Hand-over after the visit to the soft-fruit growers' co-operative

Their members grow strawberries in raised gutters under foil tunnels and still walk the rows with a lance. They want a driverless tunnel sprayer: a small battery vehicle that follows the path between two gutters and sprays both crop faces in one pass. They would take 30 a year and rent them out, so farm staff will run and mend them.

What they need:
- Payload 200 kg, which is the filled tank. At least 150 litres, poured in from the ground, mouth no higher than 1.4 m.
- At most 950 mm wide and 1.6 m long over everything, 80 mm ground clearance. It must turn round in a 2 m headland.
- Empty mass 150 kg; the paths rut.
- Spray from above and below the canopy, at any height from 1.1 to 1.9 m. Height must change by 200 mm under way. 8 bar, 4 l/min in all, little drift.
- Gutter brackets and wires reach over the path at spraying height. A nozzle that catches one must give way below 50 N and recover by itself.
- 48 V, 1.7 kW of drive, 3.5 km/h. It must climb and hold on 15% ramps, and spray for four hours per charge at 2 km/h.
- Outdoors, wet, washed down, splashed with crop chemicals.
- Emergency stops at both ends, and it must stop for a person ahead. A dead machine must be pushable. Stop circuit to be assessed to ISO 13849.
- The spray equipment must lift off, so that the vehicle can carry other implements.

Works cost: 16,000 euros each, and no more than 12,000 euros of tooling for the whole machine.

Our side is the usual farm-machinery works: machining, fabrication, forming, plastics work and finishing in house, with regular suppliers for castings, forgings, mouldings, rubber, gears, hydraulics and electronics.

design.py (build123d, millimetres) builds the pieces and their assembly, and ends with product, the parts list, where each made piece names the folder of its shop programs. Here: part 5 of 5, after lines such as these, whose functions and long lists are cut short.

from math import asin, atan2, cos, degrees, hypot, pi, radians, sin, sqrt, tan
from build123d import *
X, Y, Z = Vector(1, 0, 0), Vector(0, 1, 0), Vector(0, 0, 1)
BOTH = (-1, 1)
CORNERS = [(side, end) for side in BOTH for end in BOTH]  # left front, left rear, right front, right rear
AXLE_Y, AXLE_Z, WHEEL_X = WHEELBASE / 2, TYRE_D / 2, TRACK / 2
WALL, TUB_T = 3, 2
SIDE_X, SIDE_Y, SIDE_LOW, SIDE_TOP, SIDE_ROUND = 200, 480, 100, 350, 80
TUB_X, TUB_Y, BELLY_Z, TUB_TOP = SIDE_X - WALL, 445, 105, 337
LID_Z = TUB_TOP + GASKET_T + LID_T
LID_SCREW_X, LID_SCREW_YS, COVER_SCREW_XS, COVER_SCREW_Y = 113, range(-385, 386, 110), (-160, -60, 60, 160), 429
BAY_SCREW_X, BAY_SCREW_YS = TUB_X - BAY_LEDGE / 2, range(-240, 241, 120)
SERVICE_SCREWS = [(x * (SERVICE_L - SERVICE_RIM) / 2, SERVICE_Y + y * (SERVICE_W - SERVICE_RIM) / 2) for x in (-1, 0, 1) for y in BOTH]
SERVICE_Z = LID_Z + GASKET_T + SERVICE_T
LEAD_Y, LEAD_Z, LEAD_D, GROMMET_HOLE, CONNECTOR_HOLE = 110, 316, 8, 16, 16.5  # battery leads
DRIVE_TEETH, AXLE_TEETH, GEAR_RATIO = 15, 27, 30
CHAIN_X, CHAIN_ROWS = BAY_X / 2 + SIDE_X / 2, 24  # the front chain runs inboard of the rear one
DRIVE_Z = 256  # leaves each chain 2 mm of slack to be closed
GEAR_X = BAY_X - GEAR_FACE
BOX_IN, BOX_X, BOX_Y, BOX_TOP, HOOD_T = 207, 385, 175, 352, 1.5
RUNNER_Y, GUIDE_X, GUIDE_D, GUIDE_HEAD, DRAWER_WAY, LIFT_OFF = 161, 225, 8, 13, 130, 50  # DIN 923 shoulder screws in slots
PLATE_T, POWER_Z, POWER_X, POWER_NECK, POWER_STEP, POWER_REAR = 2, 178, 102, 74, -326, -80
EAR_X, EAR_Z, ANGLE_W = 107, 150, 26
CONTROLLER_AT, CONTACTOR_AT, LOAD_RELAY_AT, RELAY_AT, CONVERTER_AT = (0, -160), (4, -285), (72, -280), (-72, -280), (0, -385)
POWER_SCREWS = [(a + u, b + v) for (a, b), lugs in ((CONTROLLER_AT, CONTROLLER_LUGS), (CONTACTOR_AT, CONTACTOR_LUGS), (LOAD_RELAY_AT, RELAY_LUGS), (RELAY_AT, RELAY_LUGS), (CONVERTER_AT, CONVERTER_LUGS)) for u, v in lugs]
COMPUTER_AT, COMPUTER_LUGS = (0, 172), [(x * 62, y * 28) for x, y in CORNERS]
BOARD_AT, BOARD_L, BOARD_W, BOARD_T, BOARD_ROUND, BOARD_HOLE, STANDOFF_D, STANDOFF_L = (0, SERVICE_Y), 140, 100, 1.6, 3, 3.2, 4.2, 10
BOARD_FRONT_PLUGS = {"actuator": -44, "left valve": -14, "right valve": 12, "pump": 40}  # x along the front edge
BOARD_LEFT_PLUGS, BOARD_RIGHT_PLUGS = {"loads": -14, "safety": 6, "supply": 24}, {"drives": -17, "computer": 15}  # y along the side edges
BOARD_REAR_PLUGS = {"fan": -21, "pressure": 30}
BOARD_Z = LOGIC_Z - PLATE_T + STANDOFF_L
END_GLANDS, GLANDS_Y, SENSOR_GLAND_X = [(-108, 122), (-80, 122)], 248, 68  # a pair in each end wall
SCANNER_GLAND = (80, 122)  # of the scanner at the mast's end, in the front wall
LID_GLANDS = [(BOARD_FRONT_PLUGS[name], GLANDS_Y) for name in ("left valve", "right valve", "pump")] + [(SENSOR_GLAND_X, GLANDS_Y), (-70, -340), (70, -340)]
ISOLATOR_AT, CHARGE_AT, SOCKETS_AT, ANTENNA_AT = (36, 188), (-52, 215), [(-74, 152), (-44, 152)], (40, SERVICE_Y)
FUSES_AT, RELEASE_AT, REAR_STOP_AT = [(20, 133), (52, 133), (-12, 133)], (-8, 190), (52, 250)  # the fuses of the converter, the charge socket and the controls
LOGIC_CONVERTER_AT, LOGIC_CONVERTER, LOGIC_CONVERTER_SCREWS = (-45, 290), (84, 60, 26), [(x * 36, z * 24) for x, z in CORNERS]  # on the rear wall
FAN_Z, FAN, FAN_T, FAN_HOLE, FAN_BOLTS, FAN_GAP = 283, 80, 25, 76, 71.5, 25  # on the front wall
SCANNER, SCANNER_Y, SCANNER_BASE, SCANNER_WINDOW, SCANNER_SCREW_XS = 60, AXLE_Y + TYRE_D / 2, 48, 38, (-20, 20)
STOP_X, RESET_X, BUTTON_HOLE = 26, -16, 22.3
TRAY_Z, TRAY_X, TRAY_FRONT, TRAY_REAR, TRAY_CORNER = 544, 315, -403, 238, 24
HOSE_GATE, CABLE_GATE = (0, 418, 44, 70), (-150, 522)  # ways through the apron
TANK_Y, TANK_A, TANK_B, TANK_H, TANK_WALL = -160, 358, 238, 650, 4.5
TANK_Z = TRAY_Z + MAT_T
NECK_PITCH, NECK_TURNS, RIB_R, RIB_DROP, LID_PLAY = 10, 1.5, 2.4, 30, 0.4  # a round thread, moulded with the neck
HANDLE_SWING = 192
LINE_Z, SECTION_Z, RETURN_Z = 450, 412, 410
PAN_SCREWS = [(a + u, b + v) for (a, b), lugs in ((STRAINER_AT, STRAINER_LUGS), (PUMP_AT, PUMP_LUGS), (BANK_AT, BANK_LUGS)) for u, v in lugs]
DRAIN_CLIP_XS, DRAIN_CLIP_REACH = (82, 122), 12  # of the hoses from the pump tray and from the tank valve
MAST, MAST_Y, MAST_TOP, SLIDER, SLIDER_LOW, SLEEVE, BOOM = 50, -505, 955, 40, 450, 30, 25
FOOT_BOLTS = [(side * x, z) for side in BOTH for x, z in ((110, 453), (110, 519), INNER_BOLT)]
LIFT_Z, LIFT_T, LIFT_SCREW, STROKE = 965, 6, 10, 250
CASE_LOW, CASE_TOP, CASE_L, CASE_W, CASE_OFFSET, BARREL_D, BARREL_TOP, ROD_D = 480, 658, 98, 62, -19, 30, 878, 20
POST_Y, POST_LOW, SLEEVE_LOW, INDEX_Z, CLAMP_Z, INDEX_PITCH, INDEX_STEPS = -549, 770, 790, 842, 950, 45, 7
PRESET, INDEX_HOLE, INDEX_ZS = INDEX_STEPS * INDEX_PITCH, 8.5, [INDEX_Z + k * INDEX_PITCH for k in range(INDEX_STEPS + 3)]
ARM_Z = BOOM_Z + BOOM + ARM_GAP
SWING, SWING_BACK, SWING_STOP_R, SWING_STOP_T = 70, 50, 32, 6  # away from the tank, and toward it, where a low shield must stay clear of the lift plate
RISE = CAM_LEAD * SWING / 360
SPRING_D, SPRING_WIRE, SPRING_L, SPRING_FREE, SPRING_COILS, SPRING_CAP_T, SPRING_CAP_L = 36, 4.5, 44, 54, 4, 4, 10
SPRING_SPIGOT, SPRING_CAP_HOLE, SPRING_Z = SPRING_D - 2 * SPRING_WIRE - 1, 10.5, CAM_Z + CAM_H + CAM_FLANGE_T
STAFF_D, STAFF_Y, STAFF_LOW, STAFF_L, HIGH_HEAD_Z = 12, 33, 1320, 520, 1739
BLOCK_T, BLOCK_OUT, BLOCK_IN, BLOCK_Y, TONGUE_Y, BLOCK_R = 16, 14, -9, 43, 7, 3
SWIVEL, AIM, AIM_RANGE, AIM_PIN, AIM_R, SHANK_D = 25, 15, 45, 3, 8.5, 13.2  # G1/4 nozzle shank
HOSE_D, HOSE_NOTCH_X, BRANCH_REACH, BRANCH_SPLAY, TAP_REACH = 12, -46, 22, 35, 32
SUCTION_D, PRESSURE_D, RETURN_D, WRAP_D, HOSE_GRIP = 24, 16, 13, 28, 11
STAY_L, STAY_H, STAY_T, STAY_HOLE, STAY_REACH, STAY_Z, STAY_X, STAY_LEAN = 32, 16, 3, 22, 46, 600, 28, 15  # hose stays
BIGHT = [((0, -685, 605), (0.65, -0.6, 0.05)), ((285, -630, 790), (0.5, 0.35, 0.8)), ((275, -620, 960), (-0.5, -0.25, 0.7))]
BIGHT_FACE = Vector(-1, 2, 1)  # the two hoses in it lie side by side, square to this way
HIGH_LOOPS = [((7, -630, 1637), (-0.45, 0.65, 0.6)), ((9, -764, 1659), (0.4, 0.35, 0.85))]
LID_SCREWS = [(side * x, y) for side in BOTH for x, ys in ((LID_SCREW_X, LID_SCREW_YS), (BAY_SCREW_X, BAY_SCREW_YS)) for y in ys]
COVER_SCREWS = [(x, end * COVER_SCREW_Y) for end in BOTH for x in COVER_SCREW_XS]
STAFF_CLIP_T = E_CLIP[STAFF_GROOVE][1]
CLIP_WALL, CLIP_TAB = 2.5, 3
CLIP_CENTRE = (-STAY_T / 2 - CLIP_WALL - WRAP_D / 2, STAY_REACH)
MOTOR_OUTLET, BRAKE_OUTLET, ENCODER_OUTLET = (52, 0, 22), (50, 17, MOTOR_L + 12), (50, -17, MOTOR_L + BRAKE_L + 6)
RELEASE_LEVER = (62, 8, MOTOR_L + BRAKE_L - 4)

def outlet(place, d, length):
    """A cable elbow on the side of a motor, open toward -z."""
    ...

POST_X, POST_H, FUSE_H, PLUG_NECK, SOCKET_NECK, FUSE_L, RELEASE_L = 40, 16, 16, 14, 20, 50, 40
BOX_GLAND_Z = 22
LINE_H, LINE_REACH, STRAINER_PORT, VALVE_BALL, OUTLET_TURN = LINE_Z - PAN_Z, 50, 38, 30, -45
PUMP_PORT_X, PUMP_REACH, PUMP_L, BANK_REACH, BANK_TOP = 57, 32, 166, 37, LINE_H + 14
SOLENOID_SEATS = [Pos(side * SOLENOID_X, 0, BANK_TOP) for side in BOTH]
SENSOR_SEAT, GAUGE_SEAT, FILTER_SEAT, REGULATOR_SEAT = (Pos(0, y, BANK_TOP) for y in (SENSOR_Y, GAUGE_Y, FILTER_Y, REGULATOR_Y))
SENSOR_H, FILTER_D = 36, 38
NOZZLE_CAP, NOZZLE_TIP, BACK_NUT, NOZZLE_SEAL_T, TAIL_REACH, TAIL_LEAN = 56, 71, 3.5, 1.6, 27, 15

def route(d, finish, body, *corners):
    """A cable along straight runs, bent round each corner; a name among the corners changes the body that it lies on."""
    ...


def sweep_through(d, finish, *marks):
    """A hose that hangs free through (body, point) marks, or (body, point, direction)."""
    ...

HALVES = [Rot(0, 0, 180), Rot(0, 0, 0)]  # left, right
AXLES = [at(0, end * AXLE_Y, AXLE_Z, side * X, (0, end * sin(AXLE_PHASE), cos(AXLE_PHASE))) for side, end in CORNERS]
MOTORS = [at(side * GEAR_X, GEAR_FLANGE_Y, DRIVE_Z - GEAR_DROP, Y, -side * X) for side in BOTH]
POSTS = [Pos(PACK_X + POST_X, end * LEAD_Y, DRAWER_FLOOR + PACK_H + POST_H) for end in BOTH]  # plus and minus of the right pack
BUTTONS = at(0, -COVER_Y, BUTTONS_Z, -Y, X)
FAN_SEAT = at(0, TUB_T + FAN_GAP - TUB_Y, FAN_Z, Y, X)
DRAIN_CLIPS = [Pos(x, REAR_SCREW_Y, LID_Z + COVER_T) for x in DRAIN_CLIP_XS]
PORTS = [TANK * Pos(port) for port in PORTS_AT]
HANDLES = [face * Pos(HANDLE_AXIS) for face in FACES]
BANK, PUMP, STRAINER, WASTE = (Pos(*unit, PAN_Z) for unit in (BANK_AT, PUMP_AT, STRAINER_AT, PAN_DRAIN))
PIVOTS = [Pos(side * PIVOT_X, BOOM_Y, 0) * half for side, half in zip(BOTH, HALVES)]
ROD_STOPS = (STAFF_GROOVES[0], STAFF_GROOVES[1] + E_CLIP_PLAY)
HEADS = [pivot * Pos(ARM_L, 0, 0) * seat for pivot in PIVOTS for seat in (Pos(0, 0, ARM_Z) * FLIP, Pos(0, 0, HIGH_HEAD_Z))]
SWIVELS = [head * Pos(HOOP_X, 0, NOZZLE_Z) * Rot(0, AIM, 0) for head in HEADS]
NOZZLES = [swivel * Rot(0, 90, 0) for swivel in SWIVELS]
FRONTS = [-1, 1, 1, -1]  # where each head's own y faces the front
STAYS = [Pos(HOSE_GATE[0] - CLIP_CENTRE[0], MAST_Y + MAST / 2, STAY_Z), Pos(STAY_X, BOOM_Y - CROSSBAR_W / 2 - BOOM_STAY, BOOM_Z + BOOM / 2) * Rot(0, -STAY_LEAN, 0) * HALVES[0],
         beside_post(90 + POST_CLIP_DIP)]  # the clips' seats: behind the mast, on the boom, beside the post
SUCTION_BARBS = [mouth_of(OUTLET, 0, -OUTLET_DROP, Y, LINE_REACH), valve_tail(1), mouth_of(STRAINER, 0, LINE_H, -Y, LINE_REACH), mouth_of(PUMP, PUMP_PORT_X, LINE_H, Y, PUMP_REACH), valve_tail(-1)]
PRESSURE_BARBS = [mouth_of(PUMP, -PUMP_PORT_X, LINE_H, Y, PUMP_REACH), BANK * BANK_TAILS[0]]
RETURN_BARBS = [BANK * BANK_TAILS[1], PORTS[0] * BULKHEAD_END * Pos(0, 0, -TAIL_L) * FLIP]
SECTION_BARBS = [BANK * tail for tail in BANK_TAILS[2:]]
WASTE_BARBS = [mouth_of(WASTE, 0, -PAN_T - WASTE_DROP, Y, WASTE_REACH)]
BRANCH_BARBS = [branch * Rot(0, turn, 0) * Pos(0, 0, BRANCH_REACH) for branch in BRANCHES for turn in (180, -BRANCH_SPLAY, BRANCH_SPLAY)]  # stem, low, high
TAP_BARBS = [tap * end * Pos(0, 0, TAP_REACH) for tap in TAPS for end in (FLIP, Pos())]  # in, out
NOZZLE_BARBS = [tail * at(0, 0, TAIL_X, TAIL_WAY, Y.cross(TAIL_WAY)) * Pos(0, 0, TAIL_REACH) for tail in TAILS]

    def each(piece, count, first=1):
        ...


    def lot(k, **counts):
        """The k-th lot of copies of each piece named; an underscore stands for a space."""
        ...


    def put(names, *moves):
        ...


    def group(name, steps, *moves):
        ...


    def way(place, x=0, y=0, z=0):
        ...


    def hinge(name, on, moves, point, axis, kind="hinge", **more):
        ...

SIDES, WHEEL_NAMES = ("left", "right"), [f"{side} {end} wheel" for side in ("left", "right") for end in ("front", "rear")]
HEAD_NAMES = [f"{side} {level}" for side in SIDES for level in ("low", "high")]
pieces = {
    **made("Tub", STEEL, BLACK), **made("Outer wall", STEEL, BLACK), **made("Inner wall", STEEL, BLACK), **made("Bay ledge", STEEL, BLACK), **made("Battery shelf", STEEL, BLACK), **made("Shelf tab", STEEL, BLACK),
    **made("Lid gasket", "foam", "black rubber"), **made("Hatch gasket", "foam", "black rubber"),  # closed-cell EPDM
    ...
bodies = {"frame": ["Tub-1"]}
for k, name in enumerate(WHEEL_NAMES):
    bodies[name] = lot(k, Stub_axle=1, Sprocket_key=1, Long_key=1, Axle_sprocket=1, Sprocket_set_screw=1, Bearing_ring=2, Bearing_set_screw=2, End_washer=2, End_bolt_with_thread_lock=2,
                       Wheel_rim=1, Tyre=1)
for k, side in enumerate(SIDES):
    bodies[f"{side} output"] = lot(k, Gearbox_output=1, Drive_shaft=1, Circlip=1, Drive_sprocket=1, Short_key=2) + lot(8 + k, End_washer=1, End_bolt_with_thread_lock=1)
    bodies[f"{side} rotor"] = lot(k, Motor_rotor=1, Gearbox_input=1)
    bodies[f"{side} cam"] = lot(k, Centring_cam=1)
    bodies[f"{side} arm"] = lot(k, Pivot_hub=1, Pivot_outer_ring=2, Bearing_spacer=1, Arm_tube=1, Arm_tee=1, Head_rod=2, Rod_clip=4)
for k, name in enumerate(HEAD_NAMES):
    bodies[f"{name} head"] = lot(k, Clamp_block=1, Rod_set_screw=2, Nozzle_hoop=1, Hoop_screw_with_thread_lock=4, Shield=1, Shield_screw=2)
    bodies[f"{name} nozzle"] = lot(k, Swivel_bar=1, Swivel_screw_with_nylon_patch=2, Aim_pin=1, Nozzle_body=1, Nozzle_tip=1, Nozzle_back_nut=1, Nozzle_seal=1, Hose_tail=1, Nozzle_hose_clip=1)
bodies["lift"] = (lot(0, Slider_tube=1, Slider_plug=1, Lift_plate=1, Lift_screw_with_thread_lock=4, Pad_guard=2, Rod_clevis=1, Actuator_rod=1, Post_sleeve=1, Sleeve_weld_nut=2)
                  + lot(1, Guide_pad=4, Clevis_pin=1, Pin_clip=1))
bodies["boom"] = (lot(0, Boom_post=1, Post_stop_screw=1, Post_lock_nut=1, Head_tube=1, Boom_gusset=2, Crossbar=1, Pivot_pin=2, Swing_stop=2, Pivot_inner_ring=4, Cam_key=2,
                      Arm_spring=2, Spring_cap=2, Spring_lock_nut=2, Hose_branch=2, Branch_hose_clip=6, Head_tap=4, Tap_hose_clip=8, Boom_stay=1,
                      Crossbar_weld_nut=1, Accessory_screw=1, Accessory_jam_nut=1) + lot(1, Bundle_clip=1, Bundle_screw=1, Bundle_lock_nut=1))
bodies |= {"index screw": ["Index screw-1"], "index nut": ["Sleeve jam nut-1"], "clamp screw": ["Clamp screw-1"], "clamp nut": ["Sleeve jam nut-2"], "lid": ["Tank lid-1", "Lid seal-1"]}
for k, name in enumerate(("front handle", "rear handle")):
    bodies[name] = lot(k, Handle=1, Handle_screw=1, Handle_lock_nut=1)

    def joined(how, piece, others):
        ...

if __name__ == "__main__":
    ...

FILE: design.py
    # Weld nuts are projection welded, steel is MAG welded, stainless steel and aluminium TIG, the tank's lugs by hot air.
    ledge_nuts, bay_nuts = ([each("Lid weld nut", count, k * len(LID_SCREWS) // 2 + first) for k in range(2)] for count, first in ((len(LID_SCREW_YS), 1), (len(BAY_SCREW_YS), len(LID_SCREW_YS) + 1)))
    lid_screws = len(LID_SCREWS + COVER_SCREWS)
    lid_spacers, hatch_spacers = each("Gasket spacer", lid_screws), each("Gasket spacer", len(SERVICE_SCREWS), lid_screws + 1)
    joins = joined("weld", "Tub-1", lot(0, Outer_wall=2, Inner_wall=2, Bay_ledge=2, Lip_weld_nut=8, Belly_weld_nut=8))
    for k in range(2):
        joins += joined("weld", f"Outer wall-{k + 1}", lot(k, Bay_ledge=1, Battery_shelf=1, Cover_weld_nut=4, Anchor_weld_nut=2) + lot(4 * k, Bearing_weld_nut=4) + lot(4 * k + 2, Bearing_weld_nut=4))
        joins += joined("weld", f"Inner wall-{k + 1}", lot(k, Shelf_tab=2) + ledge_nuts[k] + lot(4 * k + 1, Bearing_weld_nut=4) + lot(4 * k + 3, Bearing_weld_nut=4))
        joins += joined("weld", f"Bay ledge-{k + 1}", bay_nuts[k]) + joined("weld", f"Hood shell-{k + 1}", lot(k, Hood_top=1))
        joins += joined("press", f"Battery drawer-{k + 1}", lot(k, Drawer_clinch_nut=4, Hood_clinch_nut=2))
        joins += joined("weld", f"Tray riser-{k + 1}", lot(k, Cradle_rail=1)) + joined("press", f"Tray riser-{k + 1}", lot(k, Riser_clinch_nut=5))
        joins += joined("weld", f"Tray bearer-{k + 1}", lot(0, Tray_riser=2, Cradle_rail=2, Tray_stringer=2, Tank_tray=1))
        joins += joined("press", f"Tray bearer-{k + 1}", lot(k, Bearer_clinch_nut=1) + lot(k + 2, Bearer_clinch_nut=1))
        joins += joined("press", f"Cradle rail-{k + 1}", lot(k, Rail_clinch_nut=2)) + joined("weld", f"Tank strap-{k + 1}", lot(k, Strap_stud=2))
        joins += joined("weld", f"Arm tee-{k + 1}", lot(k, Arm_tube=1, Head_rod=2)) + joined("weld", f"Pivot hub-{k + 1}", lot(k, Arm_tube=1))
        joins += joined("press", f"Pivot hub-{k + 1}", lot(k, Pivot_outer_ring=2)) + joined("glue", f"Pivot pin-{k + 1}", lot(k, Pivot_inner_ring=2))
    for k in range(4):
        joins += joined("press", f"Swivel bar-{k + 1}", lot(k, Aim_pin=1)) + joined("linked", f"Chain tensioner-{k + 1}", lot(k, Chain=1))
    joins += joined("press", "Plate angle-1", lot(0, Plate_clinch_nut=2, Angle_clinch_nut=2)) + joined("press", "Logic shelf-1", lot(0, Shelf_clinch_nut=4, Standoff=4))
    joins += joined("press", "Power plate-1", lot(1, Plate_clinch_nut=2) + each("Power clinch nut", len(POWER_SCREWS)))
    joins += joined("press", "End cover-1", each("Box clinch nut", 2)) + joined("press", "Pump tray-1", lot(0, Pump_clinch_nut=len(PAN_SCREWS), Pump_tray_clinch_nut=4))
    joins += joined("press", "Chassis lid-1", each("Hatch clinch nut", 6)) + joined("glue", "Tank tray-1", ["Tank mat-1"]) + joined("weld", "Pump tray-1", each("Tray dam", 2))
    for cover, gasket, spacers in (("Chassis lid-1", "Lid gasket-1", lid_spacers), ("Service hatch-1", "Hatch gasket-1", hatch_spacers)):
        joins += joined("glue", cover, [gasket]) + joined("press", gasket, spacers)
    joins += joined("weld", "Tank tray-1", lot(0, Apron_knee=2, Tray_stringer=2, Mast_bracket=1, Bracket_rib=2)) + joined("weld", "Tray bearer-1", each("Apron knee", 2))
    joins += joined("weld", "Mast bracket-1", lot(0, Bracket_weld_nut=len(FOOT_BOLTS), Bracket_rib=2)) + joined("weld", "Tank-1", each("Handle lug", 2)) + joined("press", "Tank lid-1", ["Lid seal-1"])
    joins += joined("weld", "Mast foot-1", lot(0, Mast_tube=1, Mast_stay=1, Foot_clevis=1)) + joined("weld", "Mast tube-1", ["Mast stay-1", "Hose stay-1", "Boom stay-2"]) + joined("weld", "Slider tube-1", ["Slider plug-1"])
    joins += joined("weld", "Lift plate-1", lot(0, Pad_guard=2, Rod_clevis=1, Post_sleeve=1)) + joined("weld", "Post sleeve-1", each("Sleeve weld nut", 2))
    joins += joined("weld", "Boom post-1", lot(0, Head_tube=1, Boom_gusset=2)) + joined("weld", "Crossbar-1", lot(0, Head_tube=1, Boom_gusset=2, Pivot_pin=2, Swing_stop=2, Boom_stay=1, Crossbar_weld_nut=1))

    joints, couples, stops, drives, followers, springs = [], [], [], [], [], []
    for k, (name, (side, end)) in enumerate(zip(WHEEL_NAMES, CORNERS)):
        joints.append(hinge(name, "frame", name, (side * WHEEL_X, end * AXLE_Y, AXLE_Z), X))
    for k, (side, sign) in enumerate(zip(SIDES, BOTH)):
        front, rear, output, rotor = f"{side} front wheel", f"{side} rear wheel", f"{side} output", f"{side} rotor"
        joints += [hinge(output, "frame", output, (sign * GEAR_X, 0, DRIVE_Z), X), hinge(rotor, "frame", rotor, MOTORS[k].position, Y)]
        couples += [{"follows": output, "drive": front, "between": [f"Drive sprocket-{k + 1}", f"Axle sprocket-{2 * k + 1}"], "belt": f"Chain-{2 * k + 1}"},
                    {"follows": rear, "drive": output, "between": [f"Axle sprocket-{2 * k + 2}", f"Drive sprocket-{k + 1}"], "belt": f"Chain-{2 * k + 2}"},
                    {"follows": rotor, "drive": output, "ratio": GEAR_RATIO, "between": lot(k, Gearbox_input=1, Gearbox_output=1), "unit": True}]
        # 2.7 N m at 3,000 rpm through 30:1 and 27:15 at 85% is 124 N m at 56 rpm, for both wheels of a side.
        # The controller caps short peaks at the gearbox's 130 N m, which is 234 at the wheels.
        drives.append({"joint": front, "by": lot(k, Motor_stator=1, Motor_rotor=1), "rated": 124, "peak": 234, "speed": 333, "brake": True})
    # The lift has no brake of its own: its lead screw locks itself
    drives.append({"joint": "lift", "by": ["Actuator housing-1", "Actuator rod-1"], "rated": 750, "peak": 1000, "speed": 10, "brake": True})
    joints += [hinge("lift", "frame", "lift", (0, MAST_Y, MAST_TOP), Z, "slide", range=[0, STROKE]),
               *[joint for name, z, turns in (("index", INDEX_Z, 17), ("clamp", CLAMP_Z, 13)) for joint in (
                   hinge(f"{name} screw", "lift", f"{name} screw", (0, POST_Y, z), -Y, "screw", pitch=1.25, range=[0, 360 * turns], comes_out=True, after={f"{name} nut": 360}),
                   hinge(f"{name} nut", f"{name} screw", f"{name} nut", (0, POST_Y, z), -Y, "screw", pitch=1.25, range=[0, 720]))],
               hinge("preset", "lift", "boom", (0, POST_Y, LIFT_Z), Z, "slide", range=[-PRESET, 0], after={"index nut": 360, "clamp nut": 360, "index screw": 1800, "clamp screw": 360}, holds_by=["Clamp screw-1", "Boom post-1"]),
               hinge("lid", "frame", "lid", (0, TANK_Y, TANK_Z + TANK_H), Z, "screw", pitch=NECK_PITCH, range=[0, 900], comes_out=True)]
    # The actuator's end switches stop it just short of the faces named here
    stops += [{"joint": "lift", "at": 0, "between": ["Actuator rod-1", "Actuator housing-1"]}, {"joint": "lift", "at": STROKE, "between": ["Actuator rod-1", "Actuator wiper-1"]},
              {"joint": "preset", "at": 0, "between": ["Post stop screw-1", "Post sleeve-1"]}, {"joint": "preset", "at": -PRESET, "between": ["Boom gusset-1", "Lift plate-1"]}]
    for name, handle in zip(("front handle", "rear handle"), HANDLES):
        joints.append(hinge(name, "frame", name, handle.position, way(handle, x=-1), range=[0, HANDLE_SWING], holds_by="hand"))
    for k, side in enumerate(SIDES):
        pivot, cam, pair = PIVOTS[k].position, f"{side} cam", lot(k, Centring_cam=1, Pivot_hub=1)
        swing = [-SWING, SWING_BACK] if k else [-SWING_BACK, SWING]
        joints += [hinge(f"{side} rise", "boom", cam, pivot + Z * SPRING_Z, Z, "slide", range=[0, RISE]),
                   hinge(f"{side} swing", "boom", f"{side} arm", pivot + Z * ARM_Z, Z, range=swing, holds_by=pair)]
        followers.append({"joint": f"{side} rise", "between": pair, "toward": -1})
        springs.append({"copy": f"Arm spring-{k + 1}", "from": [cam, list(pivot + Z * SPRING_Z)], "to": ["boom", list(pivot + Z * (SPRING_Z + SPRING_L))]})
        stops += [{"joint": f"{side} swing", "at": end, "between": lot(k, Pivot_hub=1, Swing_stop=1)} for end in swing]
    for k, name in enumerate(HEAD_NAMES):
        travel = [ARM_Z + BOOM - HIGH_HEAD_Z, STAFF_LOW + ROD_STOPS[1] - BLOCK_T - HIGH_HEAD_Z] if k % 2 else [STAFF_LOW + ROD_STOPS[0] + STAFF_CLIP_T + BLOCK_T - ARM_Z, 0]
        ends = [f"Arm tee-{k // 2 + 1}", f"Rod clip-{k // 2 * 4 + 2}"] if k % 2 else [f"Rod clip-{k // 2 * 4 + 1}", f"Arm tee-{k // 2 + 1}"]
        stops += [{"joint": f"{name} height", "at": end, "between": [f"Clamp block-{k + 1}", other]} for end, other in zip(travel, ends)]
        joints += [hinge(f"{name} height", f"{SIDES[k // 2]} arm", f"{name} head", HEADS[k].position, Z, "slide", range=travel, holds_by=[f"Rod set screw-{2 * k + 1}", f"Head rod-{k // 2 * 2 + 1 + (k + 1) % 2}"]),
                   hinge(f"{name} aim", f"{name} head", f"{name} nozzle", SWIVELS[k].position, way(HEADS[k], y=1), range=[-AIM_RANGE - AIM, AIM_RANGE - AIM], holds_by=lot(k, Swivel_bar=1, Nozzle_hoop=1))]
        stops += [{"joint": f"{name} aim", "at": end * AIM_RANGE - AIM, "between": lot(k, Aim_pin=1, Nozzle_hoop=1)} for end in BOTH]

    # The chassis is welded and coated first.
    order = [put("Tub-1"), *[put(lot(k, Belly_weld_nut=4), Z * 20, -Y * end * 40, Z * 260) for k, end in enumerate(BOTH)]]
    for k, side in enumerate(BOTH):
        out = X * side
        order += group(f"{SIDES[k]} inner wall", [put(lot(k, Inner_wall=1)), put(lot(k, Shelf_tab=2), -out * 80), put(lot(4 * k + 1, Bearing_weld_nut=4) + lot(4 * k + 3, Bearing_weld_nut=4), out * 30),
                                                  put(ledge_nuts[k], -Z * 10, -out * 60)], out * 200)
    order += [put(lot(k, Lip_weld_nut=4), -Z * 10, -Y * end * 60, Z * 100) for k, end in enumerate(BOTH)]
    for k, side in enumerate(BOTH):
        out = X * side
        order += group(f"{SIDES[k]} outer wall", [put(lot(k, Outer_wall=1)), put(lot(4 * k, Bearing_weld_nut=4) + lot(4 * k + 2, Bearing_weld_nut=4) + lot(k, Cover_weld_nut=4, Anchor_weld_nut=2), -out * 30),
                                                  *group(f"{SIDES[k]} ledge", [put(lot(k, Bay_ledge=1)), put(bay_nuts[k], -Z * 20)], -out * 40), put(lot(k, Battery_shelf=1), out * 50)], out * 100)
    # Drive line. Bearing units and gearboxes are located by their pilots, and bedded on flange sealant, which keeps the chain bays' water out of the dry bay.
    order += group("plate angle", [put("Plate angle-1"), put(lot(0, Plate_clinch_nut=2), Y * 40), put(each("Angle clinch nut", 2), -Z * 50)], -X * 60 + Y * 50, Z * 260)
    order[-1]["turn"] = {"at": [EAR_X + 13, TUB_T + PLATE_T - TUB_Y, EAR_Z], "axis": [0, 0, -1], "angle": 60}
    order += [put(lot(0, Plate_bolt=2), -Y * 60), put(each("Drain valve", 2), -Z * 30)]
    for end, gland, nut in ((-1, 1, 1), (1, 9, 10)):
        order += [put(each("Cable gland", 2, gland), Y * end * 60), put(f"Gland nut-{nut}", -Y * end * 40, X * 19, Z * 260), put(f"Gland nut-{nut + 1}", -Y * end * 40, -X * 10, Z * 260)]
    order += [put("Cable gland-11", -Y * 60), put("Gland nut-15", Y * 40, X * 10, Z * 260)]
    # The inner insert is locked to its axle only when both housings are bolted home, so that neither bearing carries a standing thrust.
    for k, (side, end) in enumerate(CORNERS):
        out, inward = X * side, -Y * end
        order += [put(lot(2 * k + 1, Bearing_housing=1, Bearing_ring=1), -out * 12, inward * 30, -out * 50, Z * 200), put(lot(2 * k + 1, Bearing_bolt=4), -out * 60, inward * 30, Z * 260),
                  put(lot(k, Axle_sprocket=1), Z * 70, inward * 25, -out * 2.5, Z * 260)]
        order += group(f"axle {k + 1}", [put(lot(k, Stub_axle=1)), put(lot(2 * k, Bearing_housing=1, Bearing_ring=1), -out * 160), put(lot(2 * k, Bearing_set_screw=1), way(AXLES[k], x=60)),
                                         put(lot(k, Sprocket_key=1, Long_key=1), way(AXLES[k], x=60))], out * 330)
        order += [put(lot(2 * k, Bearing_bolt=4), out * 220), put(lot(2 * k + 1, Bearing_set_screw=1), way(AXLES[k], x=60), -out * 20, Z * 150), put(lot(k, Sprocket_set_screw=1), way(AXLES[k], x=200)),
                  put(lot(2 * k + 1, End_washer=1), -out * 10, Z * 200), put(lot(2 * k + 1, End_bolt_with_thread_lock=1), -out * 25, Z * 200),
                  put(lot(k, Chain_tensioner=1), -out * (1 + CHAIN_ROWS * (end > 0)), Z * 300), put(lot(k, Anchor_bolt_with_thread_lock=1), out * 220)]
    order += group("power plate", [put("Power plate-1"), put(lot(1, Plate_clinch_nut=2), Z * 10, -Y * 40, -Z * 40), put(each("Power clinch nut", len(POWER_SCREWS)), -Z * 12, -Y * 30, -Z * 80)], Y * 28, Z * 300)
    order += [put(lot(1, Plate_bolt=2), -Z * 30), put(each("Angle screw", 2), Z * 20, Y * 30, Z * 200)]
    for k, side in enumerate(BOTH):
        out = X * side
        order += group(f"{SIDES[k]} gearmotor", [put(lot(k, Gearbox_case=1, Gearbox_output=1, Gearbox_input=1)), put(lot(k, Motor_stator=1, Motor_rotor=1, Motor_brake=1, Motor_encoder=1), Y * 60),
                                                 put(lot(k, Motor_screw=4), Y * 260)], -out * 48, Z * 260)
        order.append(put(lot(k, Gearbox_bolt_with_thread_lock=4), out * 300))
        order += group(f"{SIDES[k]} drive shaft", [put(lot(k, Drive_shaft=1)), put(lot(k, Short_key=2), Z * 40), put(lot(k, Drive_sprocket=1), out * 70),
                                                   put(lot(8 + k, End_washer=1), out * 20), put(lot(8 + k, End_bolt_with_thread_lock=1), out * 40)], out * 380)
        order += [put(lot(k, Circlip=1), -out * 10, Z * 150), {"put": lot(k, Chain=2), "in_place": "threaded"}, put(lot(k, Chain_cover=1), out * 220), put(lot(k, Chain_cover_screw=4), out * 220)]
        order += [put(lot(k, Wall_grommet=2), -out * 40, Z * 60), put(lot(k, Battery_plug=2), out * 220), put(lot(k, Connector_nut=2), -out * 35, Z * 60)]
    # Electrics.
    order += [put(["Isolator knob-1", "Charge socket-1", "Brake release knob-1", "Rear stop button-1", "Control fuse-1", "Membrane vent-1", *each("Bus socket", 2), *each("Panel fuse", 2)], Y * 70),
              put(each("Gland nut", 3, 12), -Y * 30, Z * 260), put(each("Fuse nut", 3), -Y * 60, Z * 260),
              put(["Isolator-1", "Charge socket back-1", "Rear stop contacts-1", "Brake release contacts-1"], -Y * 50, Z * 260), put("Logic converter-1", -Y * 30, Z * 200), put(each("Converter screw", 4), Y * 60)]
    for k, end in enumerate(BOTH):
        order += group(f"scanner {k + 1}", [put(lot(k, Scanner_bracket=1)), put(lot(k, Scanner=1), Z * 40), put(lot(k, Scanner_screw=2), -Z * 30)], Y * end * 120)
        order.append(put(lot(k, Scanner_bracket_screw=4), -Z * 30))
    order += [put(lot(0, Motor_controller=1, Contactor=1, Load_relay=1, Safety_relay=1), Z * 200), put("Converter-1", Z * 8, Y * 8, Z * 200), put(each("Power screw", len(POWER_SCREWS)), Z * 200), put(each("Damper", 4), Z * 120)]
    order += [*group("fan", [put("Fan-1"), put(each("Fan spacer", 4), -Y * 30)], Y * 30, Z * 200), put(each("Fan screw", 4), -Y * 60)]
    order += group("logic", [put("Logic shelf-1"), put(lot(0, Shelf_clinch_nut=4, Standoff=4), -Z * 20), put(["Computer-1", "Sprayer board-1"], Z * 60), put(lot(0, Shelf_screw=4, Board_screw=4), Z * 60)], Z * 120)
    order.append(put(lot(1, Shelf_screw=4), Z * 100))
    order += group("chassis lid", [put("Chassis lid-1"), put(each("Hatch clinch nut", 6), -Z * 30), put("Lid gasket-1", -Z * 30), put(lid_spacers, -Z * 30),
                                   put(each("Cable gland", 6, 3), Z * 30), put(each("Gland nut", 6, 3), -Z * 30)], Z * 150)
    order += group("button station", [put("End cover-1"), put(each("Box clinch nut", 2), Y * 90), put("Button box-1", -Y * 30), put(each("Box screw", 2), -Y * 70),
                                      put("Large box gland-1", -X * 150), put("Small box gland-1", X * 150), put("Small box gland-2", -Z * 60),
                                      *group("buttons", [put("Button box lid-1"), put(["Emergency stop button-1", "Reset button-1"], -Y * 30), put(["Stop contacts-1", "Reset contact-1"], Y * 30)], -Y * 70),
                                      put(each("Box lid screw", 4), -Y * 80)], Z * 260)
    order += group("rear cover", [put("Rear cover-1"), put(["Waste clip-1", "Drain clip-1"], Z * 40), put(each("Drain clip screw", 2), Z * 60), put(each("Drain lock nut", 2), -Z * 40)], Z * 260)
    order += [put(each("Lid screw", lid_screws), Z * 150), *group("service hatch", [put("Service hatch-1"), put("Hatch gasket-1", -Z * 30), put(hatch_spacers, -Z * 30), put("Antenna-1", Z * 30),
                                                                                    put("Gland nut-9", -Z * 30)], Z * 150), put(each("Hatch screw", 6), Z * 150)]
    for k, side in enumerate(BOTH):
        order += [put(f"{SIDES[k].capitalize()} wing-1", Z * 120), put(lot(k, Wing_bolt=4), -X * side * 40, Z * 120), put(lot(k, Wing_lock_nut=4), X * side * 220)]
    barbs = {"Suction": SUCTION_BARBS, "Pressure": PRESSURE_BARBS, "Return": RETURN_BARBS, "Section": SECTION_BARBS, "Waste": WASTE_BARBS, "Branch": BRANCH_BARBS, "Tap": TAP_BARBS, "Nozzle": NOZZLE_BARBS}
    clips = lambda line, *tails: [put(f"{line} hose clip-{k + 1}", way(barbs[line][k], z=60)) for k in tails]
    pump_tray = group("pump tray", [put("Pump tray-1"), put("Tray dam-1", -Y * 30), put("Tray dam-2", Y * 30), put(each("Pump clinch nut", len(PAN_SCREWS)), -Z * 20), put(each("Pump tray clinch nut", 4), Z * 20),
                                    put("Tray waste-1", Z * 90), put("Waste elbow-1", -Z * 30), *clips("Waste", 0),
                                    *group("strainer", [put("Strainer-1"), put("Tank valve-1", X * 30), *clips("Suction", 1, 2, 4)], Z * 140),
                                    *group("pump", [put("Pump-1"), *clips("Suction", 3), *clips("Pressure", 0)], Z * 140),
                                    *group("valves", [put(lot(0, Valve_bank=1, Regulator_knob=1, Pressure_filter=1)), put(lot(0, Section_solenoid=2, Pressure_sensor=1, Pressure_gauge=1), Z * 60),
                                                      *clips("Pressure", 1), *clips("Return", 0), *clips("Section", 0, 1)], Z * 140),
                                    put(each("Pump screw", len(PAN_SCREWS)), Z * 150)], Y * 400)
    bearers = [step for k in range(2) for step in group(f"bearer {k + 1}", [put(lot(k, Tray_bearer=1)), put(lot(k, Bearer_clinch_nut=1) + lot(k + 2, Bearer_clinch_nut=1), Z * 120)], Z * 220)]
    sides = [step for k, side in enumerate(BOTH) for step in group(f"{SIDES[k]} cradle side", [put(lot(k, Cradle_rail=1)), put(lot(k, Tray_riser=1), Z * 30),
                                                                                              put(lot(k, Rail_clinch_nut=2), Z * 10, -X * side * 60), put(lot(k, Riser_clinch_nut=5), -Z * 10, X * side * 60)], X * side * 60)]
    tray = group("tank tray", [put("Tank tray-1"), put(each("Apron knee", 2), -Z * 180), *group("bracket", [put("Mast bracket-1"), put(lot(0, Bracket_weld_nut=len(FOOT_BOLTS), Bracket_rib=2), Y * 60)], -Y * 40)], Z * 200)
    order += group("cradle", [put(each("Tray stringer", 2)), *bearers, *sides, *tray, put(each("Tray screw", 10), Z * 30), put("Apron grommet-1", -Y * 70),
                              put(each("Strap nut", 4), -Z * 220), put(each("Strap nut clip", 4), -X * 30, Z * 30), *pump_tray], Z * 220)
    for k, side in enumerate(BOTH):
        order.append(put(lot(k, Bearer_screw=2, Rail_screw=4), -Z * 20, X * side * 150))
    order.append(put("Tank mat-1", Z * 30))
    straps = [step for k, side in enumerate(BOTH) for step in group(f"strap {k + 1}", [put(lot(k, Tank_strap=1)), put(f"Strap stud-{2 * k + 1}", -Y * 40), put(f"Strap stud-{2 * k + 2}", Y * 40),
                                                                                 put(lot(k, Strap_jam_nut=2), -Z * 45)], X * side * 200)]
    # The strap nuts draw the studs down to about 200 N each, from above the tray, and the jam nuts then lock them.
    order += group("tank", [put("Tank-1"), put("Handle lug-1", -Y * 50), put("Handle lug-2", Y * 50), put(each("Port seal", 2), Z * 760), put("Bulkhead fitting-1", Z * 760), put("Agitator-1", Z * 100, X * 70, Z * 680),
                            put(each("Bulkhead nut", 2), -Z * 50), *group("outlet", [put("Tank outlet-1"), *clips("Suction", 0)], -Z * 50), put("Return tail-1", -Z * 50), *clips("Return", 1),
                            *[step for k, handle in enumerate(HANDLES) for step in (put(lot(k, Handle=1), way(handle, y=-50)), put(lot(k, Handle_screw=1), way(handle, x=70), way(handle, y=-50)),
                                                                                    put(lot(k, Handle_lock_nut=1), way(handle, x=-20), way(handle, y=-50)))], *straps], Z * 160)
    order += group("lid", [put("Tank lid-1"), put("Lid seal-1", -Z * 60)], Z * 70)
    order[-1] |= {"lead": NECK_PITCH, "at": [0, TANK_Y, TANK_Z]}
    # Mast, boom and heads.
    pads = [Rot(0, 0, 90 * k) for k in range(4)]
    order += group("mast", [put("Mast foot-1"), put(["Mast tube-1", "Foot clevis-1"], Z * 150), put("Mast stay-1", Z * 30, X * 150), put("Hose stay-1", Y * 60), put("Boom stay-2", -Y * 100),
                            *[put(f"Guide pad-{k + 1}", way(turn, x=-3), Z * 80) for k, turn in enumerate(pads)],
                            *group("slider", [put("Slider tube-1"), put("Slider plug-1", Z * 20), *[put(f"Guide pad-{k + 5}", way(turn, x=20)) for k, turn in enumerate(pads)]], -Z * 580)], -Y * 80)
    order += [put(each("Foot bolt with thread lock", len(FOOT_BOLTS)), -Y * 130), put(lot(0, Actuator_housing=1, Actuator_barrel=1, Actuator_wiper=1, Actuator_rod=1), Z * 40, -Y * 150)]
    order += group("lift plate", [put("Lift plate-1"), put(lot(0, Pad_guard=2, Rod_clevis=1, Post_sleeve=1), -Z * 200), put(each("Sleeve weld nut", 2), -Y * 40)], Z * 90, -Y * 150)
    order += [put(each("Lift screw with thread lock", 4), Z * 330), put(each("Clevis pin", 2), -Y * 130), put(each("Pin clip", 2), -X * 300)]
    order += group("boom", [put("Boom post-1"), put("Head tube-1", Z * 30), put("Crossbar-1", -Y * 30), put("Boom gusset-1", -X * 120), put("Boom gusset-2", X * 120), put(lot(0, Pivot_pin=2, Swing_stop=2), Z * 140),
                            put(["Boom stay-1", "Crossbar weld nut-1"], -Y * 60)], Z * 560)  # a jig holds the pins' slots in line
    for name, nut in (("Index screw", "Sleeve jam nut-1"), ("Clamp screw", "Sleeve jam nut-2"), ("Accessory screw", "Accessory jam nut-1")):
        order += group(name.lower(), [put(f"{name}-1"), put(nut, Y * 30)], -Y * 130)
    order += [put("Post stop screw-1", -X * 60, -Y * 150), put("Post lock nut-1", X * 20, -Y * 150)]
    for k, stay in enumerate(STAYS):
        order += [put(lot(k, Bundle_clip=1), way(stay, x=-40)), put(lot(k, Bundle_screw=1), way(stay, x=-30)), put(lot(k, Bundle_lock_nut=1), way(stay, x=30))]
    for k, side in enumerate(BOTH):
        order += group(f"{SIDES[k]} arm", [put(lot(k, Arm_tube=1)), put(lot(k, Arm_tee=1), X * side * 30), put(lot(k, Head_rod=2), Z * 160), put(lot(k, Pivot_hub=1), -X * side * 30),
                                           put(lot(2 * k + 1, Pivot_inner_ring=1, Pivot_outer_ring=1), -Z * 160), put(lot(k, Bearing_spacer=1), -Z * 160),
                                           put(lot(2 * k, Pivot_inner_ring=1, Pivot_outer_ring=1), -Z * 160)], Z * 220)
        order += [put(lot(k, Centring_cam=1), Z * 400), put(lot(k, Cam_key=1), X * side * 30, Z * 400), put(lot(k, Arm_spring=1), Z * 400), put(lot(k, Spring_cap=1), Z * 400), put(lot(k, Spring_lock_nut=1), Z * 400)]
    for k, (head, swivel) in enumerate(zip(HEADS, SWIVELS)):
        order += group(f"{HEAD_NAMES[k]} head", [
            put(lot(k, Clamp_block=1)), put(lot(k, Nozzle_hoop=1), way(head, z=40)), put(lot(2 * k, Hoop_screw_with_thread_lock=2), way(head, y=-30)), put(lot(2 * k + 1, Hoop_screw_with_thread_lock=2), way(head, y=30)),
            *group(f"{HEAD_NAMES[k]} nozzle", [put(lot(k, Swivel_bar=1)), put(lot(k, Nozzle_body=1, Nozzle_tip=1), way(swivel, x=50)), put(lot(k, Nozzle_back_nut=1), way(swivel, x=-30)),
                                               *group(f"{HEAD_NAMES[k]} tail", [put(lot(k, Hose_tail=1)), put(lot(k, Nozzle_seal=1), way(swivel, x=30)), *clips("Nozzle", k)], way(swivel, x=-30))], way(head, x=90)),
            put(f"Swivel screw with nylon patch-{2 * k + 1}", way(head, y=-30)), put([f"Swivel screw with nylon patch-{2 * k + 2}", f"Aim pin-{k + 1}"], way(head, y=30)),
            put(lot(k, Shield=1), way(head, x=-140)), put(lot(k, Shield_screw=2), way(head, x=-30))], *([Z * 130] if k % 2 else [-Z * 120, -Y * 200]))
        order.append(put(lot(k, Rod_set_screw=2), way(head, x=200)))
    for k, side in enumerate(SIDES):
        order.append(put(lot(k, Rod_clip=4), way(PIVOTS[k], x=80)))
        order += group(f"{side} branch", [put(lot(k, Hose_branch=1)), *clips("Branch", *range(3 * k, 3 * k + 3))], -Y * 50)
    for k, name in enumerate(HEAD_NAMES):
        order += group(f"{name} tap", [put(lot(k, Head_tap=1)), *clips("Tap", 2 * k, 2 * k + 1)], -Y * 120)
    # A battery drawer plugs itself in as it slides home.
    for k, side in enumerate(BOTH):
        out = X * side
        order += group(f"{SIDES[k]} battery", [put(lot(k, Battery_drawer=1)), put(lot(k, Drawer_clinch_nut=4), Z * 260), put(lot(k, Hood_clinch_nut=2), out * 30, Z * 40), put(lot(k, Drawer_guide_with_thread_lock=2), -Z * 30),
                                               put(lot(k, Battery=1), Z * 260), put(lot(k, Battery_screw=4), -Z * 20), put(lot(k, Terminal_fuse=1), Z * 30),
                                               put(lot(k, Battery_socket=2), -out * 30), put(lot(k + 2, Connector_nut=2), out * 30, Z * 60),
                                               *group(f"{SIDES[k]} hood", [put(lot(k, Hood_shell=1)), put(lot(k, Hood_top=1), Z * 260)], Z * 260),
                                               put(lot(k, Hood_screw_with_thread_lock=2), -out * 20)], out * LIFT_OFF, Z * 9, out * 180)
        order.append(put(lot(k, Drawer_screw_with_thread_lock=2), -Z * 30))
    for k, (side, end) in enumerate(CORNERS):
        out = X * side
        order += [put(lot(k, Wheel_rim=1, Tyre=1), out * 200), put(f"End washer-{2 * k + 1}", out * 40), put(f"End bolt with thread lock-{2 * k + 1}", out * 60)]

    # Supply rails
    #   48 V, 47 A rated and 85 A for seconds: two 25.6 V packs in series, each with a 100 A fuse on its plus post and a pair of blind-mate connectors; isolator, contactor, motor controller; 16 mm2.
    #     Behind the isolator, the charge socket and the converter each have a 20 A panel fuse; 4 mm2. A 5 A control fuse feeds the logic converter and the controller's key input; 1.5 mm2.
    #   24 V loads, 11 A: the 30 A converter, through the load relay, to the board; 4 x 2.5 mm2. Each branch has a blade fuse there, which the converter can blow: pump 10 A, actuator 4 A, each valve 2 A.
    #   24 V logic, 1.6 A: the isolated 6 A converter to the board; 2 x 1.5 mm2. Fuses there: computer and fan 2 A, the safety relay with both scanners and both coils 2 A, the board's regulator 0.5 A.
    #   5 V, 0.2 A: the board's regulator, for its processor, its CAN driver, the actuator's Hall sensors and the pressure sensor.
    # Drivers and inputs
    #   Contactor: its coil is fed by the safety relay and returns through the controller's contactor output. The key input charges the controller through 47 ohm (1.1 A at most, about 1 s),
    #     and that output closes only when under 2 V is left across the contacts.
    #   Each wheel motor (20 A, 39 A at the torque cap) and its encoder: one channel of the motor controller, a cable each.
    #   Each brake (0.5 A): the controller's brake output, through a contact of the safety relay, where its cable ends. Without power, the knob at the far end pulls both brakes off by Bowden cables.
    #   Lift actuator (2.5 A) and its Hall sensors: the board's H-bridge, one cable. Pump (8 A) and section valves (0.35 A): its low-side switches, a cable each; a shunt reads the pump's current, and a stall stops it.
    #   Pressure sensor: an analogue input of the board, which stops the pump on an empty tank, a burst hose or a blocked filter. Fan (0.2 A): its own plug on the board.
    #   Both emergency stops (two channels), both scanners' protective fields and the reset: the safety relay. It opens both brake circuits and the controller's safe torque off inputs, and drops contactor and load relay.
    #   Brake release: its two opening contacts lie in series with the rear stop's, so that the robot can't be reset or driven while the brakes are pulled off.
    #   The robot works with the mast trailing. The scanners don't see the flanks: a turn on the spot is limited to 0.3 m/s, and so is reversing, which needs the joystick held.
    #   Motor controller, board and computer share one CAN bus; antenna, joystick and service sockets, and the leading scanner's data, by which the robot follows the row, end at the computer.
    RED, DARK, GREY, BLUE, PALE = "#b3261e plastic", "black rubber", "#9a9c9b plastic", "#2b4c7e plastic", "#dcdad3 plastic"

    PLUG_X, PLUG_Z, AISLE_Z = SIDE_X - PLUG_NECK, BOARD_Z + BOARD_T + 4.4, 261
    on_plate = lambda unit, x, y, z: Vector(unit[0] + x, unit[1] + y, POWER_Z + z)
    above = lambda point, z: Vector(point.X, point.Y, z)
    contactor_in, contactor_out = (on_plate(CONTACTOR_AT, x, 0, 70) for x in (12, -12))
    plus, minus, converter_minus, charge_minus = (on_plate(CONTROLLER_AT, x, 12, 31) for x in (-2, -18, -29, -38))
    converter_fuse, charge_fuse, control_fuse = (Vector(x, TUB_Y - FUSE_L, z) for x, z in FUSES_AT)
    isolator_in, isolator_out = (Vector(ISOLATOR_AT[0] + x, TUB_Y - TUB_T - 44, ISOLATOR_AT[1]) for x in (12, -12))
    charge = Vector(CHARGE_AT[0], TUB_Y - TUB_T - 24, CHARGE_AT[1] + 5)
    converter = lambda x: on_plate(CONVERTER_AT, x, 38, 15)
    front_plug = {name: Vector(x, BOARD_AT[1] - BOARD_W / 2, PLUG_Z) for name, x in BOARD_FRONT_PLUGS.items()}
    side_plug = {name: Vector(side * BOARD_L / 2, BOARD_AT[1] + y, PLUG_Z) for side, plugs in zip(BOTH, (BOARD_LEFT_PLUGS, BOARD_RIGHT_PLUGS)) for name, y in plugs.items()}
    rear_plug = {name: Vector(x, BOARD_AT[1] + BOARD_W / 2, PLUG_Z) for name, x in BOARD_REAR_PLUGS.items()}
    wire = lambda d, finish, *corners: route(d, finish, "frame", *corners)
    rear_stop, fan = Vector(REAR_STOP_AT[0], TUB_Y - TUB_T - 40, REAR_STOP_AT[1]), (FAN_SEAT * Pos(35, -22, FAN_T)).position
    on_wall = lambda unit, x, z, depth=12: Vector(unit[0] + x, TUB_Y - TUB_T - depth, unit[1] + z)
    logic_plus, logic_minus = (on_wall(LOGIC_CONVERTER_AT, x, -LOGIC_CONVERTER[1] / 2) for x in (17, -7))
    logic_out, released = on_wall(LOGIC_CONVERTER_AT, -LOGIC_CONVERTER[0] / 2, PLUG_Z - LOGIC_CONVERTER_AT[1]), on_wall(RELEASE_AT, 0, 16)
    key, control_tap = on_plate(CONTROLLER_AT, -10, -42, 25), isolator_out + (-9, 0, -8)
    relay_side = lambda y: on_plate(RELAY_AT, -11.25, y, 37)
    (left_x, gland_z), (right_x, _) = END_GLANDS
    from_scanner = lambda x, y, gland_x: [(x, SCANNER_Y - SCANNER / 2, 112), (x, y, 112), (gland_x, y - 12, gland_z)]

    cables = [
        wire(LEAD_D, DARK, (-PLUG_X, LEAD_Y, LEAD_Z), (PLUG_X, LEAD_Y, LEAD_Z)),
        wire(LEAD_D, RED, (PLUG_X, -LEAD_Y, LEAD_Z), (90, -LEAD_Y, LEAD_Z), (60, -LEAD_Y, 270), (24, -70, AISLE_Z), (24, 300, AISLE_Z), isolator_in - Y * 54, isolator_in),
        wire(LEAD_D, RED, isolator_out, isolator_out - Y * 54, (12, 300, AISLE_Z), (12, -170, AISLE_Z), above(contactor_in, 305), contactor_in),
        wire(LEAD_D, RED, contactor_out, above(contactor_out, 300), above(plus, 300), plus),
        wire(LEAD_D, DARK, (-PLUG_X, -LEAD_Y, LEAD_Z), (-66, -LEAD_Y, LEAD_Z), above(minus, LEAD_Z), minus),
        *[wire(4, RED, tap, tap - Y * 28, above(tap, fuse.Z + 4) - Y * 28, fuse + Z * 4) for fuse in (converter_fuse, charge_fuse) for tap in [Vector(fuse.X, isolator_out.Y, isolator_out.Z - 16)]],
        wire(3, RED, control_tap, control_tap - Y * 16, above(control_fuse, control_fuse.Z + 4) - Y * 20, control_fuse + Z * 4),
        wire(3, RED, control_fuse - Z * 4, control_fuse + (0, -40, -4), (7, 320, 118), (7, -55, 118), (key.X, -55, 238), above(key, 238), key),
        wire(3, RED, control_fuse - X * 5, control_fuse + (-5, -24, 0), (logic_plus.X, 372, 175), above(logic_plus, 215), logic_plus),
        wire(3, DARK, on_wall(CHARGE_AT, 0, 19), logic_minus),
        wire(5, GREY, logic_out, logic_out - X * 25, (logic_out.X - 25, side_plug["supply"].Y, PLUG_Z), side_plug["supply"]),
        wire(4, RED, charge_fuse - Z * 4, charge_fuse + (0, -60, -4), (charge.X + 6, 335, 170), charge + (6, -54, 0), charge + X * 6),
        wire(4, DARK, charge - X * 6, charge + (-6, -80, 0), (-16, 300, 246), (-16, -60, 246), above(charge_minus, 250), charge_minus),
        wire(4, RED, converter_fuse - Z * 4, converter_fuse + (0, -40, -4), (14, 320, 118), (14, -55, 118), (2, -55, 238), (8, -235, 238), (40, -250, 238), above(converter(30) + Y * 26, 238), converter(30) + Y * 26, converter(30)),
        wire(4, DARK, converter_minus, above(converter_minus, 250), above(converter(-24) + Y * 22, 250), converter(-24) + Y * 22, converter(-24)),
        wire(8, GREY, converter(46), converter(46) + Y * 14, on_plate(LOAD_RELAY_AT, -6, -30, 15), on_plate(LOAD_RELAY_AT, -6, -16, 15)),
        wire(8, GREY, side_plug["loads"], side_plug["loads"] - X * 34, (-104, 130, 305), (-28, 70, 305), (-28, -30, 305), (-28, -100, 327), (-28, -215, 327), on_plate(LOAD_RELAY_AT, 0, 6, 149), on_plate(LOAD_RELAY_AT, 0, 6, 50)),
        wire(5, GREY, on_plate(RELAY_AT, 0, 14, 92), on_plate(RELAY_AT, 0, 14, 118), (-28, -80, 296), (-28, 75, 296), (-114, 125, 296), side_plug["safety"] - X * 44, side_plug["safety"]),
        wire(5, GREY, on_plate(LOAD_RELAY_AT, -8, 16, 12), on_plate(LOAD_RELAY_AT, -8, 36, 12), on_plate(RELAY_AT, 11.25, 36, 12)),
        wire(4, GREY, on_plate(RELAY_AT, 11.25, -5, 22), on_plate(CONTACTOR_AT, -24, 0, 22)),
        wire(3, GREY, on_plate(CONTACTOR_AT, 0, 24, 20), on_plate(CONTROLLER_AT, CONTACTOR_AT[0], -47, 20)),  # the coil's return
        wire(6, GREY, on_plate(CONTROLLER_AT, -36, -47, 15), on_plate(CONTROLLER_AT, -36, -72, 15), on_plate(RELAY_AT, 36, 20, 40), on_plate(RELAY_AT, 11.25, 20, 40)),  # safe torque off, and the brake outputs
        wire(5, GREY, rear_stop, rear_stop - Y * 30, (0, 350, 250), (2, 290, 238), (8, 200, 238), (8, 80, 238), (-4, 20, 250), (-4, -40, 250), (-4, -70, 274), (-60, -90, 274), (-96, -130, 274), on_plate(RELAY_AT, -28, 14, 80), on_plate(RELAY_AT, -11.25, 14, 80)),
        wire(5, GREY, released, above(released, rear_stop.Z), on_wall(REAR_STOP_AT, -15, 0)),
        wire(3, DARK, rear_plug["fan"], rear_plug["fan"] + Y * 16, above(rear_plug["fan"] + Y * 16, 328), (54, 300, 328), (54, -130, 328), (fan.X, -220, fan.Z), fan),
        wire(5, GREY, (20, SCANNER / 2 - SCANNER_Y, 112), (20, -508, 112), (SCANNER_GLAND[0], -496, gland_z), (SCANNER_GLAND[0], -280, gland_z), above(relay_side(0) - X * 29, 140), relay_side(0) - X * 29, relay_side(0)),
        wire(5, GREY, *from_scanner(-20, 522, left_x), (left_x, 300, gland_z), above(relay_side(36) - X * 29, gland_z), relay_side(36) - X * 29, relay_side(36)),
        wire(5, BLUE, *from_scanner(0, 508, right_x), (right_x, 390, gland_z), (-22, 96, gland_z), (-22, 96, PLUG_Z), (-22, COMPUTER_AT[1] - 42, PLUG_Z)),
        wire(5, BLUE, side_plug["drives"], side_plug["drives"] + X * 34, (104, 130, PLUG_Z), (28, 75, PLUG_Z), (28, -80, PLUG_Z), on_plate(CONTROLLER_AT, 38, -42, 112), on_plate(CONTROLLER_AT, 38, -42, 25)),
        wire(6, BLUE, side_plug["computer"], side_plug["computer"] + X * 44, (114, 190, 306), (54, 190, 306)),
        wire(3, DARK, (*ANTENNA_AT, SERVICE_Z - 10), (*ANTENNA_AT, LID_Z - 22), (26, 260, LID_Z - 22), (26, 235, 300), (26, COMPUTER_AT[1] + 42, 300)),
        *[wire(5, BLUE, (lane, COMPUTER_AT[1] - 42, PLUG_Z), (lane, 100, PLUG_Z), (lane, 100, z), (x, 390, z), (x, TUB_Y - 12, z)) for lane, (x, z) in zip((-8, 1), SOCKETS_AT)],
    ]
    for half in HALVES:
        for end, finish, post, z in ((-1, RED, POSTS[0], FUSE_H / 2), (1, DARK, POSTS[1], -POST_H / 2)):
            start = post.position + (0, -end * 10, z)
            corners = [start, (start.X, end * 20, start.Z), (280, end * 20, LEAD_Z), (280, end * LEAD_Y, LEAD_Z), (BOX_IN + SOCKET_NECK, end * LEAD_Y, LEAD_Z)]
            cables.append(wire(LEAD_D, finish, *[(half * Pos(corner)).position for corner in corners]))
    for side, motor in zip(BOTH, MOTORS):
        for d, finish, place, x in ((10, "#d9731a plastic", MOTOR_OUTLET, 28), (5, BLUE, ENCODER_OUTLET, 14)):
            start = (motor * Pos(place)).position
            end = Vector(side * x, CONTROLLER_AT[1] + 54, min(start.Z, 222))
            cables.append(wire(d, finish, start, (start.X, -20, start.Z), end + Y * 30, end))
        coil, lever = ((motor * Pos(place)).position for place in (BRAKE_OUTLET, RELEASE_LEVER))
        z, contact = 238 + 4 * side, on_plate(RELAY_AT, 5 * side, 42, 60 + 4 * side)
        cables.append(wire(5, GREY, coil, (coil.X, -60, coil.Z), (side * 52, -90, z), (contact.X, -125, z), contact))
        knob = Vector(RELEASE_AT[0] + 3 * side, TUB_Y - RELEASE_L, RELEASE_AT[1])
        cables.append(wire(5, DARK, lever, lever + Y * 25, knob - Y * 50, knob))  # Bowden cable
    # Button box; actuator, pump and valves, whose cables unplug at their units.
    in_box = lambda x, z: (BUTTONS * Pos(x, z, BOX_GLAND_Z)).position
    actuator_gland, stop_gland = (Vector(x, y, LID_Z) for x, y in LID_GLANDS[-2:])
    pump_end, sensor = (PUMP * Pos(0, PUMP_L, LINE_H)).position, (BANK * SENSOR_SEAT * Pos(0, 0, SENSOR_H)).position
    down_to = lambda name, z: (*[(front_plug[name].X, GLANDS_Y, height) for height in (z, PLUG_Z)], front_plug[name])
    cables += [
        wire(7, DARK, in_box(RESET_X - 15, 0), in_box(-140, 0), (-150, -500, 200), (left_x, -515, gland_z), (left_x, -300, gland_z), relay_side(-20) - X * 29, relay_side(-20)),
        wire(5, GREY, in_box(STOP_X - 13, -19), in_box(0, -28), in_box(0, -82), (-62, -492, 180), (right_x, -505, gland_z), (right_x, -320, gland_z), (-112, -260, gland_z), relay_side(20) - X * 29, relay_side(20)),
        wire(5, DARK, in_box(STOP_X + 15, -8), in_box(160, -8), (184, -482, 325), (150, -462, 360), (100, -400, 360), stop_gland + Z * 65, stop_gland - Z * 30, on_plate(RELAY_AT, 6, -33, 133), on_plate(RELAY_AT, 6, -33, 70)),
        wire(6, DARK, (-134, MAST_Y, CASE_LOW), (-136, MAST_Y, 420), (CABLE_GATE[0], -440, 420), (CABLE_GATE[0], -440, CABLE_GATE[1]), (CABLE_GATE[0], -370, CABLE_GATE[1]), (CABLE_GATE[0], -335, 405),
             actuator_gland + Z * 64, above(actuator_gland, 286), (-96, -200, 286), (-16, -70, 286), (-16, 85, 286), (-64, 122, PLUG_Z), (-64, 235, PLUG_Z), front_plug["actuator"] - Y * 30, front_plug["actuator"]),
        wire(7, DARK, pump_end, pump_end + Y * 30, *down_to("pump", LINE_Z)),
        wire(4, DARK, sensor, above(sensor, 526), (-112, sensor.Y, 526), (-100, 150, 494), (-100, 220, 494), (SENSOR_GLAND_X, GLANDS_Y, 494), (SENSOR_GLAND_X, GLANDS_Y, 322), (SENSOR_GLAND_X, 300, 322),
             (SENSOR_GLAND_X, 408, 300), rear_plug["pressure"] + Y * 25, rear_plug["pressure"]),
    ]
    for k, (name, lane, z) in enumerate((("left valve", -206, 476), ("right valve", -96, 484))):
        plug = (BANK * SOLENOID_SEATS[k] * Pos(0, -30, 22)).position
        cables.append(wire(5, DARK, plug, plug - Y * 22, (lane, plug.Y - 22, plug.Z), (lane, GLANDS_Y, z), *down_to(name, z)))

    # Spray liquid: tank sump, tank valve, strainer, pump, relief regulator, filter, gauge and sensor, section valves; each section feeds the two nozzles of a side, each through a tap.
    # At 8 bar the four nozzles take about 4.5 L/min. The regulator spills the other 2.5 through the agitator, which makes 12 L/min of it; the tank valve and the pump tray drain over the far end.
    seated = lambda place: (place * Pos(0, 0, -HOSE_GRIP)).position
    ahead = lambda place, reach: (place * Pos(0, 0, reach)).position
    leaves = lambda body, place: [(body, seated(place), way(place, z=1)), (body, place.position, way(place, z=1))]
    enters = lambda body, place: [(body, place.position, way(place, z=-1)), (body, seated(place), way(place, z=-1))]

    def plumbed(d, start, *corners, end):
        (first, _), (_, last) = (sweep_through(d, PALE, *marks)["through"] for marks in (leaves("frame", start), enters("frame", end)))
        run = wire(d, PALE, start.position, *corners, end.position)
        return run | {"through": [first, *run["through"], last]}

    spill, spill_end = RETURN_BARBS
    outlet, to_valve, strained, to_pump, drain = SUCTION_BARBS
    pumped, to_bank = PRESSURE_BARBS
    cables += [
        plumbed(SUCTION_D, outlet, ahead(outlet, (to_valve.position.X - outlet.position.X) * sqrt(2)), end=to_valve),
        sweep_through(SUCTION_D, PALE, *leaves("frame", strained), *enters("frame", to_pump)),
        plumbed(PRESSURE_D, pumped, (pumped.position.X, to_bank.position.Y, LINE_Z), end=to_bank),
        plumbed(RETURN_D, spill, (-66, spill.position.Y, RETURN_Z), (-66, -70, RETURN_Z), above(spill_end.position, RETURN_Z), end=spill_end),
    ]
    for d, tail, clip in zip((HOSE_D, SUCTION_D), (WASTE_BARBS[0], drain), DRAIN_CLIPS):
        held = (clip * Pos(DRAIN_CLIP_REACH + d / 2, 0, CLIP_WALL + d / 2)).position
        cables.append(sweep_through(d, PALE, *leaves("frame", tail), ("frame", held + (0, -50, 4), (0, 1, -d / 100)), ("frame", held - Y * 10, Y), ("frame", held + Y * 12, Y), ("frame", held + (0, 92, -80), -Z), ("frame", held + (0, 92, -150), -Z)))
    # Both section hoses pass the apron in a spiral wrap, and hang in a second one between the clips beside the post and on the boom, in a bight that gives the lift its slack.
    low_clip, high_clip, guide_clip = (stay * Pos(*CLIP_CENTRE, 0) for stay in STAYS)
    riser_y, gate_z = low_clip.position.Y, 396
    guided = lambda reach: ("frame", ahead(guide_clip, reach), way(guide_clip, z=1))
    over = [("frame", (-27, -452, 715), (-0.7, -0.85, 0)), ("frame", (-38.5, -514, 685), (0, -1, -0.85))]
    bight = [guided(-40), guided(8), *[("frame", *mark) for mark in BIGHT], ("boom", high_clip.position, way(high_clip, z=1)), ("boom", (6, -764, 1520), (-0.35, 0, 1))]
    cables += [wire(WRAP_D, DARK, (HOSE_GATE[0], -378, gate_z), (HOSE_GATE[0], riser_y, gate_z), (HOSE_GATE[0], riser_y, STAY_Z + 20)), sweep_through(WRAP_D, DARK, *bight)]
    for k, (side, outlet_end) in enumerate(zip(BOTH, SECTION_BARBS)):
        lane, corner = HOSE_GATE[0] + side * HOSE_D / 2, ahead(outlet_end, 75)
        stem, *legs = BRANCH_BARBS[3 * k:3 * k + 3]
        beside = lambda body, toward: (Y if body == "boom" else BIGHT_FACE if Vector(toward).Z > 0 else Z).cross(Vector(toward)).normalized() * side * 7
        hose = wire(HOSE_D, PALE, seated(outlet_end), corner, (lane - 54, -215 + 3 * side, gate_z), (lane, -320 + 3 * side, gate_z), (lane, riser_y, gate_z), (lane, riser_y, STAY_Z + 10))
        hose["through"] += sweep_through(HOSE_D, PALE, ("frame", (lane + 4, -416, 672), Z), *[(body, Vector(point) + beside(body, toward), toward) for body, point, toward in over + bight], *enters("boom", stem))["through"]
        cables.append(hose)
        for n, (leg, loop) in enumerate(zip(legs, ([], [("boom", *HIGH_LOOPS[k])])), 2 * k):
            name, head = HEAD_NAMES[n], HEADS[n]
            notch = [(f"{name} head", (head * Pos(HOSE_NOTCH_X, FRONTS[n] * 20, z)).position, way(head, z=1)) for z in (-8, BLOCK_T)]
            cables += [sweep_through(HOSE_D, PALE, *leaves("boom", leg), *loop, *enters("boom", TAP_BARBS[2 * n])),
                       sweep_through(HOSE_D, PALE, *leaves("boom", TAP_BARBS[2 * n + 1]), *notch, *enters(f"{name} nozzle", NOZZLE_BARBS[n]))]
    mouth = lambda place: [round(v, 1) for v in place.position]
    flows = [{"of": "water", "bar": 0.1, "in": mouth(PORTS[1] * Pos(0, 0, TANK_WALL)), "out": mouth(SUCTION_BARBS[0] * Pos(0, 0, -2)), "bore": 12}]
    flows += [{"of": "water", "bar": 8, "in": mouth(tail * Pos(0, 0, -2)), "out": mouth(nozzle * Pos(0, 0, NOZZLE_CAP)), "bore": 4} for tail, nozzle in zip(NOZZLE_BARBS, NOZZLES)]

    product = {
        "name": "Tunnel spraying field robot", "yearly": 30, "pieces": pieces, "bodies": bodies, "joins": joins, "joints": joints, "stops": stops, "couples": couples, "drives": drives,
        "followers": followers, "springs": springs,
        "rolls": {"along": [0, 1, 0], "wheels": [[name, f"Tyre-{k + 1}"] for k, name in enumerate(WHEEL_NAMES)]},
        "tools": [{"on": "Tank tray-1", "at": [0, TANK_Y, TRAY_Z], "payload_kg": 200}],
        "carries": [{"on": ["Tank-1"], "newtons": 1900}, {"on": ["Cradle rail-1", "Cradle rail-2"], "newtons": 3900}],
        "cables": cables, "order": order,
        "show": [{"move": {"lift": STROKE, **{f"{name} aim": -AIM for name in HEAD_NAMES}}, "seconds": 1.5}, {"move": {"roll": 600}, "seconds": 1.2, "steady": True},
                 {"move": {"roll": 800, "left swing": SWING}, "seconds": 0.6, "steady": True}, {"move": {"roll": 1200, "lift": STROKE / 2, "left swing": 0}, "seconds": 0.7, "steady": True},
                 {"move": {"roll": 2000, "lift": 0, **{f"{name} aim": 0 for name in HEAD_NAMES}}, "seconds": 2}],
        "spec": {"grams": 150000, "volts": 48, "watts": 1700, "run_hours": 4, "use": "vehicle, outdoor, wet", "flows": flows},
    }
